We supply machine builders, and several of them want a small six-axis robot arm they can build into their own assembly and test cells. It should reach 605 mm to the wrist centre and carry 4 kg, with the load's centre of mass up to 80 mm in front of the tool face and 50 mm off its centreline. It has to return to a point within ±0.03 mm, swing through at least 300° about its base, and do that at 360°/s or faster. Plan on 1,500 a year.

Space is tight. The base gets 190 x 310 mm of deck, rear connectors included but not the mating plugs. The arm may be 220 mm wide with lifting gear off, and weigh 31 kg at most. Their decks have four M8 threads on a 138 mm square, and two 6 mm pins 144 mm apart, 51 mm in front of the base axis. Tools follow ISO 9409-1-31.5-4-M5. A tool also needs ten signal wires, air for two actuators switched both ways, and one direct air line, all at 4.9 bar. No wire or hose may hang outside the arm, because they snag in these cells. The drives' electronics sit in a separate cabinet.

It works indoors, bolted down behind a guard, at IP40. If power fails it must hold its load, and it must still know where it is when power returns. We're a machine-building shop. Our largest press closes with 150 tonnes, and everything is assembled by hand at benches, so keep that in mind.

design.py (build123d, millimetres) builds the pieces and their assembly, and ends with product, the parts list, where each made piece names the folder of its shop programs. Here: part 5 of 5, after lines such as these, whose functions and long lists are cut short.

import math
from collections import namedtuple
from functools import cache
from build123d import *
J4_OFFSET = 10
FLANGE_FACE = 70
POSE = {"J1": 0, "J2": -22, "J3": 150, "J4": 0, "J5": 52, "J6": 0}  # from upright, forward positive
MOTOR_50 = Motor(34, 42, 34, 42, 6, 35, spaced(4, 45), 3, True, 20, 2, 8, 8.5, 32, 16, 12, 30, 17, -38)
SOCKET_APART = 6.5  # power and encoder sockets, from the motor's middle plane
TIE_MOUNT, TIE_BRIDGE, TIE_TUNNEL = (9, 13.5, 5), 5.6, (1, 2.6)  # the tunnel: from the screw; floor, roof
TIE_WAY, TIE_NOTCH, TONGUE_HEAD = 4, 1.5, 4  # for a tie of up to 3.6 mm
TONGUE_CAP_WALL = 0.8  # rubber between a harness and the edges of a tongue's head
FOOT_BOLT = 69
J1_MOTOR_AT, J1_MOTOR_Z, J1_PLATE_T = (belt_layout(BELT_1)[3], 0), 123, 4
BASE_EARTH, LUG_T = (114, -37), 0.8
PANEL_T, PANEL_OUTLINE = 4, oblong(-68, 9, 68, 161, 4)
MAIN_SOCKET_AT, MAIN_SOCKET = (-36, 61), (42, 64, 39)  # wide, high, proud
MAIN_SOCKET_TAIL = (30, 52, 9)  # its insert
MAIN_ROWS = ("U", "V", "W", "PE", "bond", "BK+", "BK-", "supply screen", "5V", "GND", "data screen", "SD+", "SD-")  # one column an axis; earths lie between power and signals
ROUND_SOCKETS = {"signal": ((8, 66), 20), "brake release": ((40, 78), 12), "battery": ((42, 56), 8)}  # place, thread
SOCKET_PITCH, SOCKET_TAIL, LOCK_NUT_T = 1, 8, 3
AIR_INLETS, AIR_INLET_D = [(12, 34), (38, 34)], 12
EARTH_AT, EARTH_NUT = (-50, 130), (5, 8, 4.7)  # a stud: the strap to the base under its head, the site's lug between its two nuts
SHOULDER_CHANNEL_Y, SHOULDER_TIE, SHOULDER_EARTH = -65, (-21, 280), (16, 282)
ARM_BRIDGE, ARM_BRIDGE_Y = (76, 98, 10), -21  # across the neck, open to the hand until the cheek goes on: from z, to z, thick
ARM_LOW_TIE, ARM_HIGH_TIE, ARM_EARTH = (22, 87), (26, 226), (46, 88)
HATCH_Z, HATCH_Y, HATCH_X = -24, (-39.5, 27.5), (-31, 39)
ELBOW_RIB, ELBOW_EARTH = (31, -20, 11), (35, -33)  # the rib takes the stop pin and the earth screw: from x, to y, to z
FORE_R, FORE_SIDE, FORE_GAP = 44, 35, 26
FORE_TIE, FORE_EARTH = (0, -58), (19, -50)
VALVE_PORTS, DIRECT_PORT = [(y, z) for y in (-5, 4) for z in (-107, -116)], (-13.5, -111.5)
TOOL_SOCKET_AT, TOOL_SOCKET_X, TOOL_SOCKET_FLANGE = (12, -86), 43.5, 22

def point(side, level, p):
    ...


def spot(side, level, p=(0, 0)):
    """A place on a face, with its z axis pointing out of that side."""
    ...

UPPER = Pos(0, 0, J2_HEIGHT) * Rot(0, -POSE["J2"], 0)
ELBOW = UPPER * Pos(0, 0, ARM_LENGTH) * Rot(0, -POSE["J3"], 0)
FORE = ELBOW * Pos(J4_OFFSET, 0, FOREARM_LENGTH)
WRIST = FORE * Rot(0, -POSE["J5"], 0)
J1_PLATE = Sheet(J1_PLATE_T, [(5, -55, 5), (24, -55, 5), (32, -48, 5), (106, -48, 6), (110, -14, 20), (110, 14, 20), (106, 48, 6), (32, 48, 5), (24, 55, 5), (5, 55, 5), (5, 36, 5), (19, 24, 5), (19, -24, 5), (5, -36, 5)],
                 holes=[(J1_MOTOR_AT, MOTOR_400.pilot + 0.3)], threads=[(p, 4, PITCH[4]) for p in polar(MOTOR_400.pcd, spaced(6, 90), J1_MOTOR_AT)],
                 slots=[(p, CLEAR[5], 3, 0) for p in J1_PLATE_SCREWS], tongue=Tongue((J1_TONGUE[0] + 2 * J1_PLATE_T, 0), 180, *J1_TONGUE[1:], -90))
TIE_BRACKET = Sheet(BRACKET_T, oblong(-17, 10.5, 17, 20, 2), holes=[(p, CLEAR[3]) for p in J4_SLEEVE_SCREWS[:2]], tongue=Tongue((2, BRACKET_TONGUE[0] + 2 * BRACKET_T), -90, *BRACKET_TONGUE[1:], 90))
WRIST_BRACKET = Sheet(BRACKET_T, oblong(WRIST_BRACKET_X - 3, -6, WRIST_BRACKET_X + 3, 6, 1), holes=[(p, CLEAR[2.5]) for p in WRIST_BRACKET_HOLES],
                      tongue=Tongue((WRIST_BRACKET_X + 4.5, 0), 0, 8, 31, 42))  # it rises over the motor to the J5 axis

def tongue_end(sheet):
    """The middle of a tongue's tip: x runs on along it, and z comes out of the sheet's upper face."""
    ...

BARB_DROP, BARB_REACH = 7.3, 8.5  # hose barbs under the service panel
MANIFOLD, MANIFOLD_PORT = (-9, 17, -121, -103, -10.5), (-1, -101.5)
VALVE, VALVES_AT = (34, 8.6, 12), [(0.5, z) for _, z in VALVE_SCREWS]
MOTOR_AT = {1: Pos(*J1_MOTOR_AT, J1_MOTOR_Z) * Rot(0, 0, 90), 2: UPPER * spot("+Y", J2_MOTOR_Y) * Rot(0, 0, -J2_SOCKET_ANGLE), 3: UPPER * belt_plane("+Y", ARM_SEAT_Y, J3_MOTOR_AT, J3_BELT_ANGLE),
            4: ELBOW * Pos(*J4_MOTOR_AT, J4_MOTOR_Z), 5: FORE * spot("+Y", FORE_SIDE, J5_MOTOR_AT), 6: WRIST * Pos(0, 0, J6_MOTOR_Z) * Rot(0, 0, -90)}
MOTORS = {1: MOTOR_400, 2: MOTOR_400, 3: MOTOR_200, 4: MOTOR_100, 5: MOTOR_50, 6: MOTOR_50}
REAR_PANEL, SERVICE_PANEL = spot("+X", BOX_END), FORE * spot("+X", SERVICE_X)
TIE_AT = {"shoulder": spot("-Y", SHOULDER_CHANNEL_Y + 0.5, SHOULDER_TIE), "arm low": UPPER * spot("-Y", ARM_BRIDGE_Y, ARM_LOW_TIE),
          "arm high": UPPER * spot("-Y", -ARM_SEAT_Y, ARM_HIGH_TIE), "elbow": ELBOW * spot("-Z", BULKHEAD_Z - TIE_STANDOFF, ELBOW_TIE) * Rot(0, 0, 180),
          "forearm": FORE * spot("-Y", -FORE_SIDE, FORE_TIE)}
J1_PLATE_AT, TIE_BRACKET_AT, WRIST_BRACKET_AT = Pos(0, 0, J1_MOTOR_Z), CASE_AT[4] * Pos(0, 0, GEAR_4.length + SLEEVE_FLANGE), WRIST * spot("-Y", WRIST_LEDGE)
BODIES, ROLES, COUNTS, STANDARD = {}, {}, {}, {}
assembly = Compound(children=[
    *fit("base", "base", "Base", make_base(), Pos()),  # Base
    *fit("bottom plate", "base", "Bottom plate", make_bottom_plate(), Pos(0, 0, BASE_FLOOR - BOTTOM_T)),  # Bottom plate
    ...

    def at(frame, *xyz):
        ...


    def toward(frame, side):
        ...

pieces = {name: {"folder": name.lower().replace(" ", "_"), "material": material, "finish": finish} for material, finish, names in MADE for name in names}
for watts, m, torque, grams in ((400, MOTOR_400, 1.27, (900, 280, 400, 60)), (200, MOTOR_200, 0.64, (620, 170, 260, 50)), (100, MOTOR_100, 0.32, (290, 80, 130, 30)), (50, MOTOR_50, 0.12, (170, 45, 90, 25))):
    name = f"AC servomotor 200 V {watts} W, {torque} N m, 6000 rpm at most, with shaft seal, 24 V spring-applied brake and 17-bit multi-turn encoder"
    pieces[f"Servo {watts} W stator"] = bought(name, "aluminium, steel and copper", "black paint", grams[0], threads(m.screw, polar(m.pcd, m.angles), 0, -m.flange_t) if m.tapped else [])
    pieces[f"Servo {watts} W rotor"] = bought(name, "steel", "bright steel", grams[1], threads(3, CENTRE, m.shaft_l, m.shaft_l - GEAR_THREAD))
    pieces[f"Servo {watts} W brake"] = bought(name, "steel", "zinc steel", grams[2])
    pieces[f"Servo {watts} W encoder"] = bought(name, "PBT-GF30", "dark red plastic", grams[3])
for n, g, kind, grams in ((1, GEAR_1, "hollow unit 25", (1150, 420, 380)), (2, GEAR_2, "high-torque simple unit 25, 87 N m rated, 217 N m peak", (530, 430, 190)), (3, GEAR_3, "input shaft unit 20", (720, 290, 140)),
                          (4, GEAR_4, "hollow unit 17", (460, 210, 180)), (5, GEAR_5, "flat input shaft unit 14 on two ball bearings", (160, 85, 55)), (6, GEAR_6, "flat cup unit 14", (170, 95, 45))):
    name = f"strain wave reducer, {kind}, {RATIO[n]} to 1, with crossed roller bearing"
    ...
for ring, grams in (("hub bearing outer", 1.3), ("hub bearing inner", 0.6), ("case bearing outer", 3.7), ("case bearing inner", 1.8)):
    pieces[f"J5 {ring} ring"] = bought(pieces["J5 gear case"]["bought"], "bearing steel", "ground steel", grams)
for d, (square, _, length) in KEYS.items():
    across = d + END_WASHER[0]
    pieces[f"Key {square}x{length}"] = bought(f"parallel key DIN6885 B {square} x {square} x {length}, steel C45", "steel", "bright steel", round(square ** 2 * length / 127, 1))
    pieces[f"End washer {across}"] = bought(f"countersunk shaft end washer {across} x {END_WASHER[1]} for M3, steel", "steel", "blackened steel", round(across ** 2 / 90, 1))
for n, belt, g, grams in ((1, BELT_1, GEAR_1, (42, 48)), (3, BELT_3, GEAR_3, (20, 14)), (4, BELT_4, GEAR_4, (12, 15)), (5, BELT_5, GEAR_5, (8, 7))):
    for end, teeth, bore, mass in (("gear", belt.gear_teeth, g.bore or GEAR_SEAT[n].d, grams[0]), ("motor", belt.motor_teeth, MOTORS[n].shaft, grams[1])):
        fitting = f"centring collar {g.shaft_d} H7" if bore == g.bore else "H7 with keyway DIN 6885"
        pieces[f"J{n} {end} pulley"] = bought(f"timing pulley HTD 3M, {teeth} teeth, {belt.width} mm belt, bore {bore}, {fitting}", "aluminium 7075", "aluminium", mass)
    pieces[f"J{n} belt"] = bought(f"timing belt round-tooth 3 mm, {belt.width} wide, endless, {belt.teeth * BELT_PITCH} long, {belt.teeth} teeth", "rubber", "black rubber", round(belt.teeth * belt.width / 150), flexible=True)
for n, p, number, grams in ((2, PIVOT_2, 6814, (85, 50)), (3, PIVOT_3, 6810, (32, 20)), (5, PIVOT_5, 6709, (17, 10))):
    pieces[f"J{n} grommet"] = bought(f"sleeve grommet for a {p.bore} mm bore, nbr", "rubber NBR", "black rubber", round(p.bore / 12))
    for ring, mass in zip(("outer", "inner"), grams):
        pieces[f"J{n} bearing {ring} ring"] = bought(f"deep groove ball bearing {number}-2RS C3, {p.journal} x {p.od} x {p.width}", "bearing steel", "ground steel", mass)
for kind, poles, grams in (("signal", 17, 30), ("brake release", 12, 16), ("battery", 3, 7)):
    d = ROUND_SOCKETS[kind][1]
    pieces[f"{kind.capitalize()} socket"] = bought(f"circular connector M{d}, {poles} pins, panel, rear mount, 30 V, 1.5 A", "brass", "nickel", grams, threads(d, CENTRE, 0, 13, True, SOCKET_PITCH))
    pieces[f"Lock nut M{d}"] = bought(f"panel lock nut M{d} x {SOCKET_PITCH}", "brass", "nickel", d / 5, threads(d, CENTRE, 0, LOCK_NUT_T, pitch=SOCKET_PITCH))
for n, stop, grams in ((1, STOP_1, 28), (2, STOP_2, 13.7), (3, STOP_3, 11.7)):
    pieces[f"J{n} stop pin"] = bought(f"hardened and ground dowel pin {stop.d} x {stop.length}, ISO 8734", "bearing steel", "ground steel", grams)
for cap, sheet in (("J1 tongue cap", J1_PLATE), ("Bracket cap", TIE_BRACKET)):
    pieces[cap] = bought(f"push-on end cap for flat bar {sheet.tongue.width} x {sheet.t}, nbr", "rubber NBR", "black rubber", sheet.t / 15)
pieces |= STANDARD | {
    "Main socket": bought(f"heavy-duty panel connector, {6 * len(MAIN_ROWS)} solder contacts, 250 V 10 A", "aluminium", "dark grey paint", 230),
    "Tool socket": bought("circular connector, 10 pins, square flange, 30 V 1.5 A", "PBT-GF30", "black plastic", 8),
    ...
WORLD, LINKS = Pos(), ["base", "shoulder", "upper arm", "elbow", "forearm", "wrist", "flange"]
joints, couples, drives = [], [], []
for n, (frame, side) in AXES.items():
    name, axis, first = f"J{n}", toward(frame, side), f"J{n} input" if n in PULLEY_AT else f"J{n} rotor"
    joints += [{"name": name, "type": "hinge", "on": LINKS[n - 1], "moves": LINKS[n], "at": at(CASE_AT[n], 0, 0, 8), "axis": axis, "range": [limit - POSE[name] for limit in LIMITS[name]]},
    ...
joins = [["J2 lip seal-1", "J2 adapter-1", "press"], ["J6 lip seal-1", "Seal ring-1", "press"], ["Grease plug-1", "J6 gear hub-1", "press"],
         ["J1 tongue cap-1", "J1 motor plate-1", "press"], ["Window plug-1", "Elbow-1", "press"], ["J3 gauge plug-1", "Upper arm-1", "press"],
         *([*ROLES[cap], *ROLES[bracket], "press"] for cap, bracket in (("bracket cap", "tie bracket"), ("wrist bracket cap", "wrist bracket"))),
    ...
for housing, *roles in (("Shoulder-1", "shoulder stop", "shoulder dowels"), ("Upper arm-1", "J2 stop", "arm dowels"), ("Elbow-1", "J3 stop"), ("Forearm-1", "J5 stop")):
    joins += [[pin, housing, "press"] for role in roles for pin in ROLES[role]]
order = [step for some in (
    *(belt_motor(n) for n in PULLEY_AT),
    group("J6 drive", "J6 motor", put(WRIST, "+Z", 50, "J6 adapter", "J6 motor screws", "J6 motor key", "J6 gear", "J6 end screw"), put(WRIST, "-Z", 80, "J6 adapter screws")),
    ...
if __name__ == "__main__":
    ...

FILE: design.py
    # ------------------------------------------------------------ wiring
    # The controller stands in its own cabinet with the six servo amplifiers, the brake outputs and the two-channel stop circuit,
    # which opens the motor contactors and drops all brakes. Its one cable ends at the main socket.
    #   rail              source                        load                                              reaches it by
    #   200 V 3-phase     amplifiers 1 and 2            J1, J2 motors, 2.6 A (7.8 A peak)                 U V W, AWG22, Micro-Fit 1-3
    #   200 V 3-phase     amplifier 3                   J3 motor, 1.6 A (4.8 A peak)                      U V W, AWG24, Micro-Fit 1-3
    #   200 V 3-phase     amplifiers 4 to 6             J4 motor 0.9 A; J5, J6 0.6 A (2.7, 1.8 A peak)    U V W, AWG26, Micro-Fit 1-3
    #   24 V              brake outputs or release box  six brakes, 0.3 A each                            BK+ BK-, AWG28, Micro-Fit 5-6
    #   5 V               encoder inputs                six encoders, 0.1 A each                          screened pair, JST GH 1-2, drain on 7
    #   3.6 V             backup board                  turn counters of the encoders, 0.1 mA each        a second pair in that screen, JST GH 3-4
    #   RS-485            encoder inputs                six encoders                                      screened pair, JST GH 5-6, drain on 8
    #   24 V              user outputs                  four valve coils, 0.02 A each                     signal socket 11-16
    #   30 V at most      user inputs and outputs       ten tool lines, 0.5 A each                        signal socket 1-10 to the tool socket
    #   earth             controller                    six motors                                        an AWG20 wire each, Micro-Fit 4
    #   earth             controller and site           rear plate, five links                            stud to base by a 2.5 mm2 strap, base to the others by one splice; under 0.1 ohm
    # The wrist is bonded to its motor by the J6 gear's screws, in bare threads. The controller fuses each 24 V and 5 V line at 1 A. The valves exhaust into the forearm.
    # What crosses a joint is no jacketed cable: fine-stranded 600 V PTFE wires and thin pairs lie loose and greased in a braid, and each twists by itself.
    # Base lead, arm and elbow harness part at plugs behind the bottom plate and the near arm cover. The J1 belt comes off over the first, the arm cheek over the second.
    # Each pair is a crimp socket and the in-line plug of its series: DF11-nDS-2C with DF11-nDEP-2C, Micro-Fit 43025 with 43020.
    def end(copy, by, frame, side, *xyz, **more):
        return {"on": copy, "by": by, "at": at(frame, *xyz), "out": toward(frame, side), **more}

    def cups(copy, frame, count, across, pitch):
        """Solder cups in rows on the back of a socket."""
        rows = math.ceil(count / across)
        return end(copy, "solder", frame, "-Z", 0, 0, 0, pins={str(k + 1): at(frame, (k % across - (across - 1) / 2) * pitch, (k // across - (rows - 1) / 2) * pitch, 0) for k in range(count)})

    def lug(link, d, frame, side, level, p, way):
        return end(*ROLES[f"{link} earth screw"], f"ring M{d}", frame, way, *point(side, level, p), row=toward(frame, side))

    def hold(frame, side, *xyz, **by):
        return {"at": at(frame, *xyz), "along": toward(frame, side), **by}

    def tie(mount, bundle):
        return hold(TIE_AT[mount], "+Y", 0, TIE_BRIDGE, TIE_MOUNT[2] + bundle / 2, tie=ROLES[f"{mount} tie mount"][0])

    def notched(copy, place, sheet, side, face, bundle):
        """A tie in the notches of a tongue; the bundle lies along it, on its upper (1) or lower (-1) face."""
        return hold(place * tongue_end(sheet), side, -TONGUE_HEAD - TIE_WAY / 2, 0, face * (sheet.t / 2 + TONGUE_CAP_WALL + bundle / 2), tie=copy)

    def led(frame, *points):
        return [at(frame, *p) for p in points]

    def braided(*via):
        return {"via": list(via), "cover": "braid"}

    def inline(side, mates, **more):
        # Plug pairs are not fixed to their links, but hang in them on short leads
        return end("Forearm-1", "DF11 2x5", FORE, side, 13, 19, -86, row=toward(FORE, "+Z"), mates=mates, after="@tool lead", **more)

    def behind(kind):
        return REAR_PANEL * Pos(*ROUND_SOCKETS[kind][0], PANEL_T - SOCKET_TAIL)

    def main(row, n):
        return "main", 6 * MAIN_ROWS.index(row) + n

    def legs(first, plug, last):
        """A line's harness and two ends, leg by leg. It takes the next free pin of each plug pair on its way."""
        for loom in looms:
            if last[0] in loom["ends"]:
                yield loom, first, last
                return
            pin = pins_taken[loom["name"], plug] = pins_taken.get((loom["name"], plug), 0) + 1
            yield loom, first, (f"{plug} out", pin)
            first = f"{plug} in", pin

    def single(net, first, plug, last, size, colour, amps=0):
        for loom, a, b in legs(first, plug, last):
            loom["wires"].append([net, "%s.%d" % a, "%s.%d" % b, f"AWG{size} PTFE flex 600 V {colour}", amps])

    def pairs(n, *cores):
        """Lines of an encoder; those that share a leg's two ends share its cable."""
        shared = {}
        for net, first, pin, colour, amps in cores:
            for loom, a, b in legs(first, "encoders" if n > 3 else "inner", (f"encoder{n}", pin)):
                shared.setdefault((looms.index(loom), a[0], b[0]), []).append([net, str(a[1]), str(b[1]), colour, amps])
        for (k, a, b), lines in shared.items():
            # The spiral of J5 is too tight for the four-core cable: two screened pairs cross it, with their bare drains twisted into one.
            for cable in ([lines[:2] + lines[4:], lines[2:]] if b == "encoder6" and len(lines) == 5 else [lines]):
                kind, d = PAIR_CABLES[len(cable)]
                looms[k]["cables"].append({"kind": kind, "d": d, "from": a, "to": b, "cores": cable})

    PAIR_CABLES = {2: ("2x0.05 twisted pair robot cable", 1.4), 3: ("2x0.05 screened twisted pair robot cable", 1.6), 5: ("4x0.05 screened twisted pair robot cable", 2)}
    THREADED = {"fitted_in_place": True}  # the contacts go through the joints first, and then into their housing
    pins_taken = {}
    looms = base, arm, elbow = [{"name": name, "after": ROLES[role][-1], "wires": [], "cables": []}
                                for name, role in (("Base lead", "connector plate screws"), ("Arm", "J3 plate screws"), ("Elbow", "J3 grommet"))]
    # The base lead is soldered to its sockets on the bench, and goes in with the rear plate
    base["ends"] = {"main": cups("Main socket-1", REAR_PANEL * Pos(*MAIN_SOCKET_AT, PANEL_T - MAIN_SOCKET_TAIL[2]), 6 * len(MAIN_ROWS), 6, 3.8),
                    "signal": cups("Signal socket-1", behind("signal"), 16, 4, 3), "release": cups("Brake release socket-1", behind("brake release"), 12, 4, 2),
                    "battery": cups("Battery socket-1", behind("battery"), 2, 2, 3),
                    "base earth": lug("base", 4, WORLD, "-Z", J1_MOTOR_Z + J1_PLATE_T, BASE_EARTH, "-Y"),
                    "earths": {"by": "splice", "at": [112, -54, 84], "along": [0, 0, 1]},
                    "backup": {"board": "Backup board-1", "ref": "J1"}, "outside": {"board": "Backup board-1", "ref": "J2"}}
    arm["ends"] = {"shoulder earth": lug("shoulder", 3, WORLD, "-Y", SHOULDER_CHANNEL_Y + 0.5, SHOULDER_EARTH, "-Z"), "arm earth": lug("arm", 3, UPPER, "-Y", ARM_BRIDGE_Y, ARM_EARTH, "+Z")}

    elbow["ends"] = {"elbow earth": lug("elbow", 3, ELBOW, "-Z", HATCH_Z, ELBOW_EARTH, "-X"), "forearm earth": lug("forearm", 3, FORE, "-Y", -FORE_SIDE, FORE_EARTH, "-Z"),
                     "tool": inline("-X", "Tool lead.plug", **THREADED),
                     "manifold": end("Valve manifold-1", "fitting", SERVICE_PANEL, "+Y", *MANIFOLD_PORT, -BARB_DROP),
                     "direct": end("Hose elbow-1", "fitting", SERVICE_PANEL, "+Y", DIRECT_PORT[0], DIRECT_PORT[1] + BARB_REACH, -BARB_DROP)}
    IN_BASE, IN_CHEEK = spot("-X", 20, (0, 34)), UPPER * Pos(0, -56, 168) * Rot(22, 0, 0)  # the plug pairs stand on edge, side by side; the hoses part at push-in reducing unions
    for lower, upper, link, frame, plugs in (
            (base, arm, "base", IN_BASE, (("power", "Micro-Fit 2x12", -46), ("signals", "DF11 2x13", -36), ("encoders", "DF11 2x12", -28), ("inner", "DF11 2x8", -20))),
            (arm, elbow, "upper arm", IN_CHEEK, (("power", "Micro-Fit 2x7", 19), ("hose1", "fitting", 27), ("hose2", "fitting", 33), ("signals", "DF11 2x11", 40), ("encoders", "DF11 2x12", 48)))):
        for plug, by, x in plugs:
            pair = {"body": link, "by": by, "at": at(frame, x, 0, 0), "row": toward(frame, "+Y")}
            lower["ends"][f"{plug} out"] = pair | {"out": toward(frame, "-Z"), "mates": f"{upper['name']}.{plug} in"}
            upper["ends"][f"{plug} in"] = pair | {"out": toward(frame, "+Z"), "mates": f"{lower['name']}.{plug} out"} | (THREADED if upper is arm else {})

    for terminal in (main("bond", 1), ("base earth", 1)):  # one crimped splice joins the controller's earth, the base and the four links
        single("PE", ("earths", 1), None, terminal, 16, "green-yellow")
    for link in ("shoulder", "arm", "elbow", "forearm"):
        single("PE", ("earths", 1), "power", (f"{link} earth", 1), 20, "green-yellow")
    for pin, net, colour in ((1, "EXT", "red"), (2, "GND", "black")):
        single(net, ("battery", pin), None, ("outside", pin), 26, colour, 0.01)
    for k in range(1, 11):
        single(f"USER{k}", ("signal", k), "signals", ("tool", k), 28, "grey", 0.5)
    for k, outlet in ((1, "manifold"), (2, "direct")):
        arm["ends"][f"air{k}"] = end(f"Air inlet-{k}", "fitting", REAR_PANEL, "-Z", *AIR_INLETS[k - 1], PANEL_T - SOCKET_TAIL)
        elbow["ends"][f"valve{k}"] = end(f"Solenoid valve-{k}", "JST ZH 3", SERVICE_PANEL, "-X", VALVES_AT[k - 1][0] - VALVE[0] / 2, VALVES_AT[k - 1][1], MANIFOLD[4] - VALVE[2] / 2,
                                         row=toward(FORE, "+X"), keyed="numbered sleeves", **THREADED)
        for pin, coil, colour in ((1, "A", "violet"), (2, "COM", "red"), (3, "B", "pink")):
            single(f"VALVE{k}{coil}", ("signal", 7 + 3 * k + pin), "signals", (f"valve{k}", pin), 30, colour, 0.02)
        for loom, d, bore, a, b in ((arm, 4, 2.5, f"air{k}", f"hose{k} out"), (elbow, 3, 2, f"hose{k} in", outlet)):  # the thinner hose bears the twist of J4
            loom["cables"].append({"kind": f"PU hose {d}x{bore}", "d": d, "from": a, "to": b})
    for n, (loom, size, amps) in enumerate(((base, 22, 2.6), (arm, 22, 2.6), (arm, 24, 1.6), (elbow, 26, 0.9), (elbow, 26, 0.6), (elbow, 26, 0.6)), 1):
        m = MOTORS[n]
        for plug, by, way in (("power", "Micro-Fit 2x3", 1), ("encoder", "JST GH 8", -1)):
            loom["ends"][f"{plug}{n}"] = end(ROLES[f"J{n} motor"][2 if m is MOTOR_50 else 3], by, MOTOR_AT[n], "+X", m.socket_x, way * SOCKET_APART, m.socket_z,
                                             row=toward(MOTOR_AT[n], "+Y"), **(THREADED if n > 4 else {}))
        for pin, (phase, colour) in enumerate((("U", "red"), ("V", "white"), ("W", "black")), 1):
            single(f"{phase}{n}", main(phase, n), "power", (f"power{n}", pin), size, colour, amps)
        single("PE", main("PE", n), "power", (f"power{n}", 4), 20, "green-yellow")
        for pin, sign, colour in ((5, "+", "yellow"), (6, "-", "blue")):  # a cup of the main socket takes both thin wires
            for last in ((f"power{n}", pin), ("release", 2 * n + pin - 6)):
                single(f"BK{n}{sign}", main(f"BK{sign}", n), "signals", last, 28, colour, 0.3)
        pairs(n, ("5V", main("5V", n), 1, "red", 0.1), ("GND", main("GND", n), 2, "black", 0.1), (f"BAT{n}", ("backup", 2 * n - 1), 3, "orange", 0.001),
              ("GND", ("backup", 2 * n), 4, "brown", 0.001), ("SCREEN", main("supply screen", n), 7, "drain", 0))
        pairs(n, (f"SD{n}+", main("SD+", n), 5, "green", 0.03), (f"SD{n}-", main("SD-", n), 6, "white", 0.03), ("SCREEN", main("data screen", n), 8, "drain", 0))

    def tails(n, power, encoder):
        return [[f"J{n}", power, f"power{n}"], [f"J{n}", encoder, f"encoder{n}"]]

    def fan(root, side, **lengths):
        return [[root, length, f"{plug} {side}"] for plug, length in lengths.items()]

    base["holds"] = {"rear": hold(WORLD, "-X", 108, 22, 72), "mains": hold(WORLD, "-X", 116, -36, 56), "trunk": hold(WORLD, "-X", 66, -28, 34), "J1": hold(WORLD, "-Z", 63, 52, 44)}
    base["runs"] = [["main", 27, "mains", 60, "trunk"], ["mains", 38, "earths", 48, "base earth"], ["trunk", 90, [100, -6, 40], "rear"],
                    *(["rear", length, plug] for plug, length in (("signal", 40), ("release", 45), ("battery", 50), ("backup", 50), ("outside", 65))),
                    ["trunk", 100, [48, -5, 40], [55, 30, 32], "J1"], *tails(1, 31, 35), *fan("trunk", "out", power=45, signals=45, encoders=45, inner=46)]
    arm["holds"] = {"air": hold(WORLD, "-X", 90, 14, 26), "barrel": hold(WORLD, "-X", -22, -30, 32), "under J1": notched("J1 motor plate-1", J1_PLATE_AT, J1_PLATE, "-X", 1, 14),
                    "shoulder": tie("shoulder", 14), "arm low": tie("arm low", 13), "J2": hold(UPPER, "-Z", 40, -30, 68)}
    arm["runs"] = [["air", 56, "air1"], ["air", 62, "air2"], ["air", 130, [40, -6, 22], [4, -14, 26], "barrel"], *fan("barrel", "in", power=40, signals=41, encoders=41, inner=43),
                   braided("barrel", 114, [-48, -14, 30], [-38, 4, 28], [-12, 2, 30], "under J1",
                           312, *led(WORLD, (0, 0, 95), (0, 0, 125), (-2, 2, 200), (-1, -9, 230), (-12, -38, 238), (-9, -63, 233), (-17, -77, 254)), "shoulder",
                           191, *led(WORLD, (-28, -76, 312), (-7, -79, 330), (4, -55, 340)), *led(UPPER, (13, -42, 24), (14, -36, 57)), "arm low"),
                   ["shoulder", 74, [-6, -73, 258], [10, -69, 256], "shoulder earth"], ["arm low", 84, *led(UPPER, (28, -34, 112), (43, -34, 108), (42, -32, 84)), "J2"], *tails(2, 55, 60),
                   ["arm low", 55, *led(UPPER, (27, -32, 110), (42, -27, 112)), "arm earth"], ["arm low", 41, "power3"], ["arm low", 55, "encoder3"],
                   *fan("arm low", "out", power=75, hose1=85, hose2=85, signals=85, encoders=85)]
    elbow["holds"] = {"arm high": tie("arm high", 10.6), "elbow": tie("elbow", 10.6),
                      "after J4": notched("Tie bracket-1", TIE_BRACKET_AT, TIE_BRACKET, "+X", -1, 9.6), "forearm": tie("forearm", 5),
                      "J6": notched("Wrist bracket-1", WRIST_BRACKET_AT, WRIST_BRACKET, "-X", 1, 5), "valves": hold(FORE, "+X", 8, -27, -104),
                      "J4": hold(ELBOW, "-Z", 18, -26, 66), "wall": hold(ELBOW, "-Z", 36, -41.6, 60, by="tape", on="Elbow-1")}
    elbow["runs"] = [*fan("arm high", "in", power=60, hose1=68, hose2=68, signals=70, encoders=70),
                     braided("arm high", 255, *led(UPPER, (18, -70, 268), (4, -69, 294)), *led(ELBOW, (0, -46, 3), (2, -14, 2), (18, 8, 28), (36, 25, 72)), "elbow",
                             423, *led(ELBOW, (41, -23, 78), (32, -17, 30), (27, -11, -19), (4, 4, -38), (-24, 7, -16), (-2, 5, 22), *((J4_OFFSET, 0, z) for z in (102, 140, 170))), "after J4",
                             90, *led(FORE, (6, -14, -100), (6, -34, -88), (1, -42, -70)), "forearm",
                             134, *led(FORE, (-8, -43, -30), (-23, -46, -2), (-20, -46, 18), (4, -47, 21), (10, -43, 17)), "J6"),  # a spiral round J5
                     ["elbow", 72, at(ELBOW, 43, -30, 94), "wall", 100, *led(ELBOW, (34, -36, 36), (24, -34, 8), (19, -34, -16)), "elbow earth"],
                     ["elbow", 70, *led(ELBOW, (38, -18, 96), (23, -27, 88)), "J4"], *tails(6, 21, 20),
                     ["J4", 42, *led(ELBOW, (19, -22, 49), (17, -16, 37)), "power4"], ["J4", 42, *led(ELBOW, (18, -26, 50), (13, -26, 37)), "encoder4"],
                     ["after J4", 42, *led(FORE, (8, 6, -100), (16, 2, -97)), "power5"], ["after J4", 100, *led(FORE, (8, 8, -96), (20, 6, -86)), "encoder5"],
                     ["after J4", 39, at(FORE, 2, 15, -96), "tool"],
                     ["after J4", 66, *led(FORE, (7, 5, -92), (19, 3, -86), (30, 0, -92)), "manifold"], ["after J4", 63, at(FORE, 18, -10, -90), "direct"],
                     ["after J4", 82, *led(FORE, (10, -14, -98), (14, -33, -84), (18, -38, -72)), "forearm earth"],
                     ["after J4", 37, at(FORE, 2, -15, -103), "valves"], ["valves", 20, "valve1"], ["valves", 24, "valve2"]]
    harnesses = [*looms,
                 {"name": "Earth strap", "after": base["after"], "runs": [["stud", 95, [138, -49, 97], [120, -36, 95], [114, -15, 108], "base"]],
                  "ends": {"stud": end(*ROLES["earth stud"], "ring M5", REAR_PANEL, "-Y", *EARTH_AT, 0, row=[-1, 0, 0]),
                           "base": lug("base", 4, WORLD, "-Z", J1_MOTOR_Z + J1_PLATE_T - LUG_T, BASE_EARTH, "+Y")},
                  "wires": [["PE", "stud.1", "base.1", "2.5 mm2 flex 600 V green-yellow"]]},
                 {"name": "Tool lead", "after": "Tool socket-1", "runs": [["plug", 21, "socket"]],
                  "ends": {"plug": inline("+X", "Elbow.tool"), "socket": cups("Tool socket-1", FORE * spot("+X", TOOL_SOCKET_X - 8, TOOL_SOCKET_AT), 10, 4, 2)},
                  "wires": [[f"USER{k}", f"plug.{k}", f"socket.{k}", "AWG28 PTFE flex 600 V grey", 0.5] for k in range(1, 11)]}]

    product = {
        "name": "Six-axis industrial arm, 605 mm reach, 4 kg",
        "yearly": 1500,
        "pieces": pieces, "bodies": BODIES, "joins": joins, "joints": joints, "couples": couples, "drives": drives, "order": order, "harnesses": harnesses,
        "tools": [{"on": "Tool flange-1", "at": at(WRIST, 0, 0, FLANGE_FACE), "payload_kg": 4}],
        "stands": False, "mounted": ["Base-1"],
        "show": [{"move": {name: angle - POSE[name] for name, angle in zip(POSE, angles)}, "seconds": seconds} for *angles, seconds in (
            (-60, 20, 85, 0, 75, 0, 1.2), (-85, 48, 78, 0, 54, -90, 0.8), (-60, 15, 80, 0, 85, -90, 0.7), (10, 5, 60, 140, 60, 90, 1.1),
            (85, 20, 80, 0, 80, 270, 1.1), (85, 50, 72, 0, 58, 270, 0.6), (*POSE.values(), 1.3))],
        "spec": {"grams": 28000, "ip": 40, "mates": [["Tool flange-1", "PCD 31.5"], ["Base-1", f"holes {2 * FOOT_BOLT}"]],
                 "flows": [{"of": "air", "bar": 4.9, "in": at(REAR_PANEL, *AIR_INLETS[1], PANEL_T + 8), "out": at(SERVICE_PANEL, *DIRECT_PORT, 2), "bore": 1.5}]},
    }
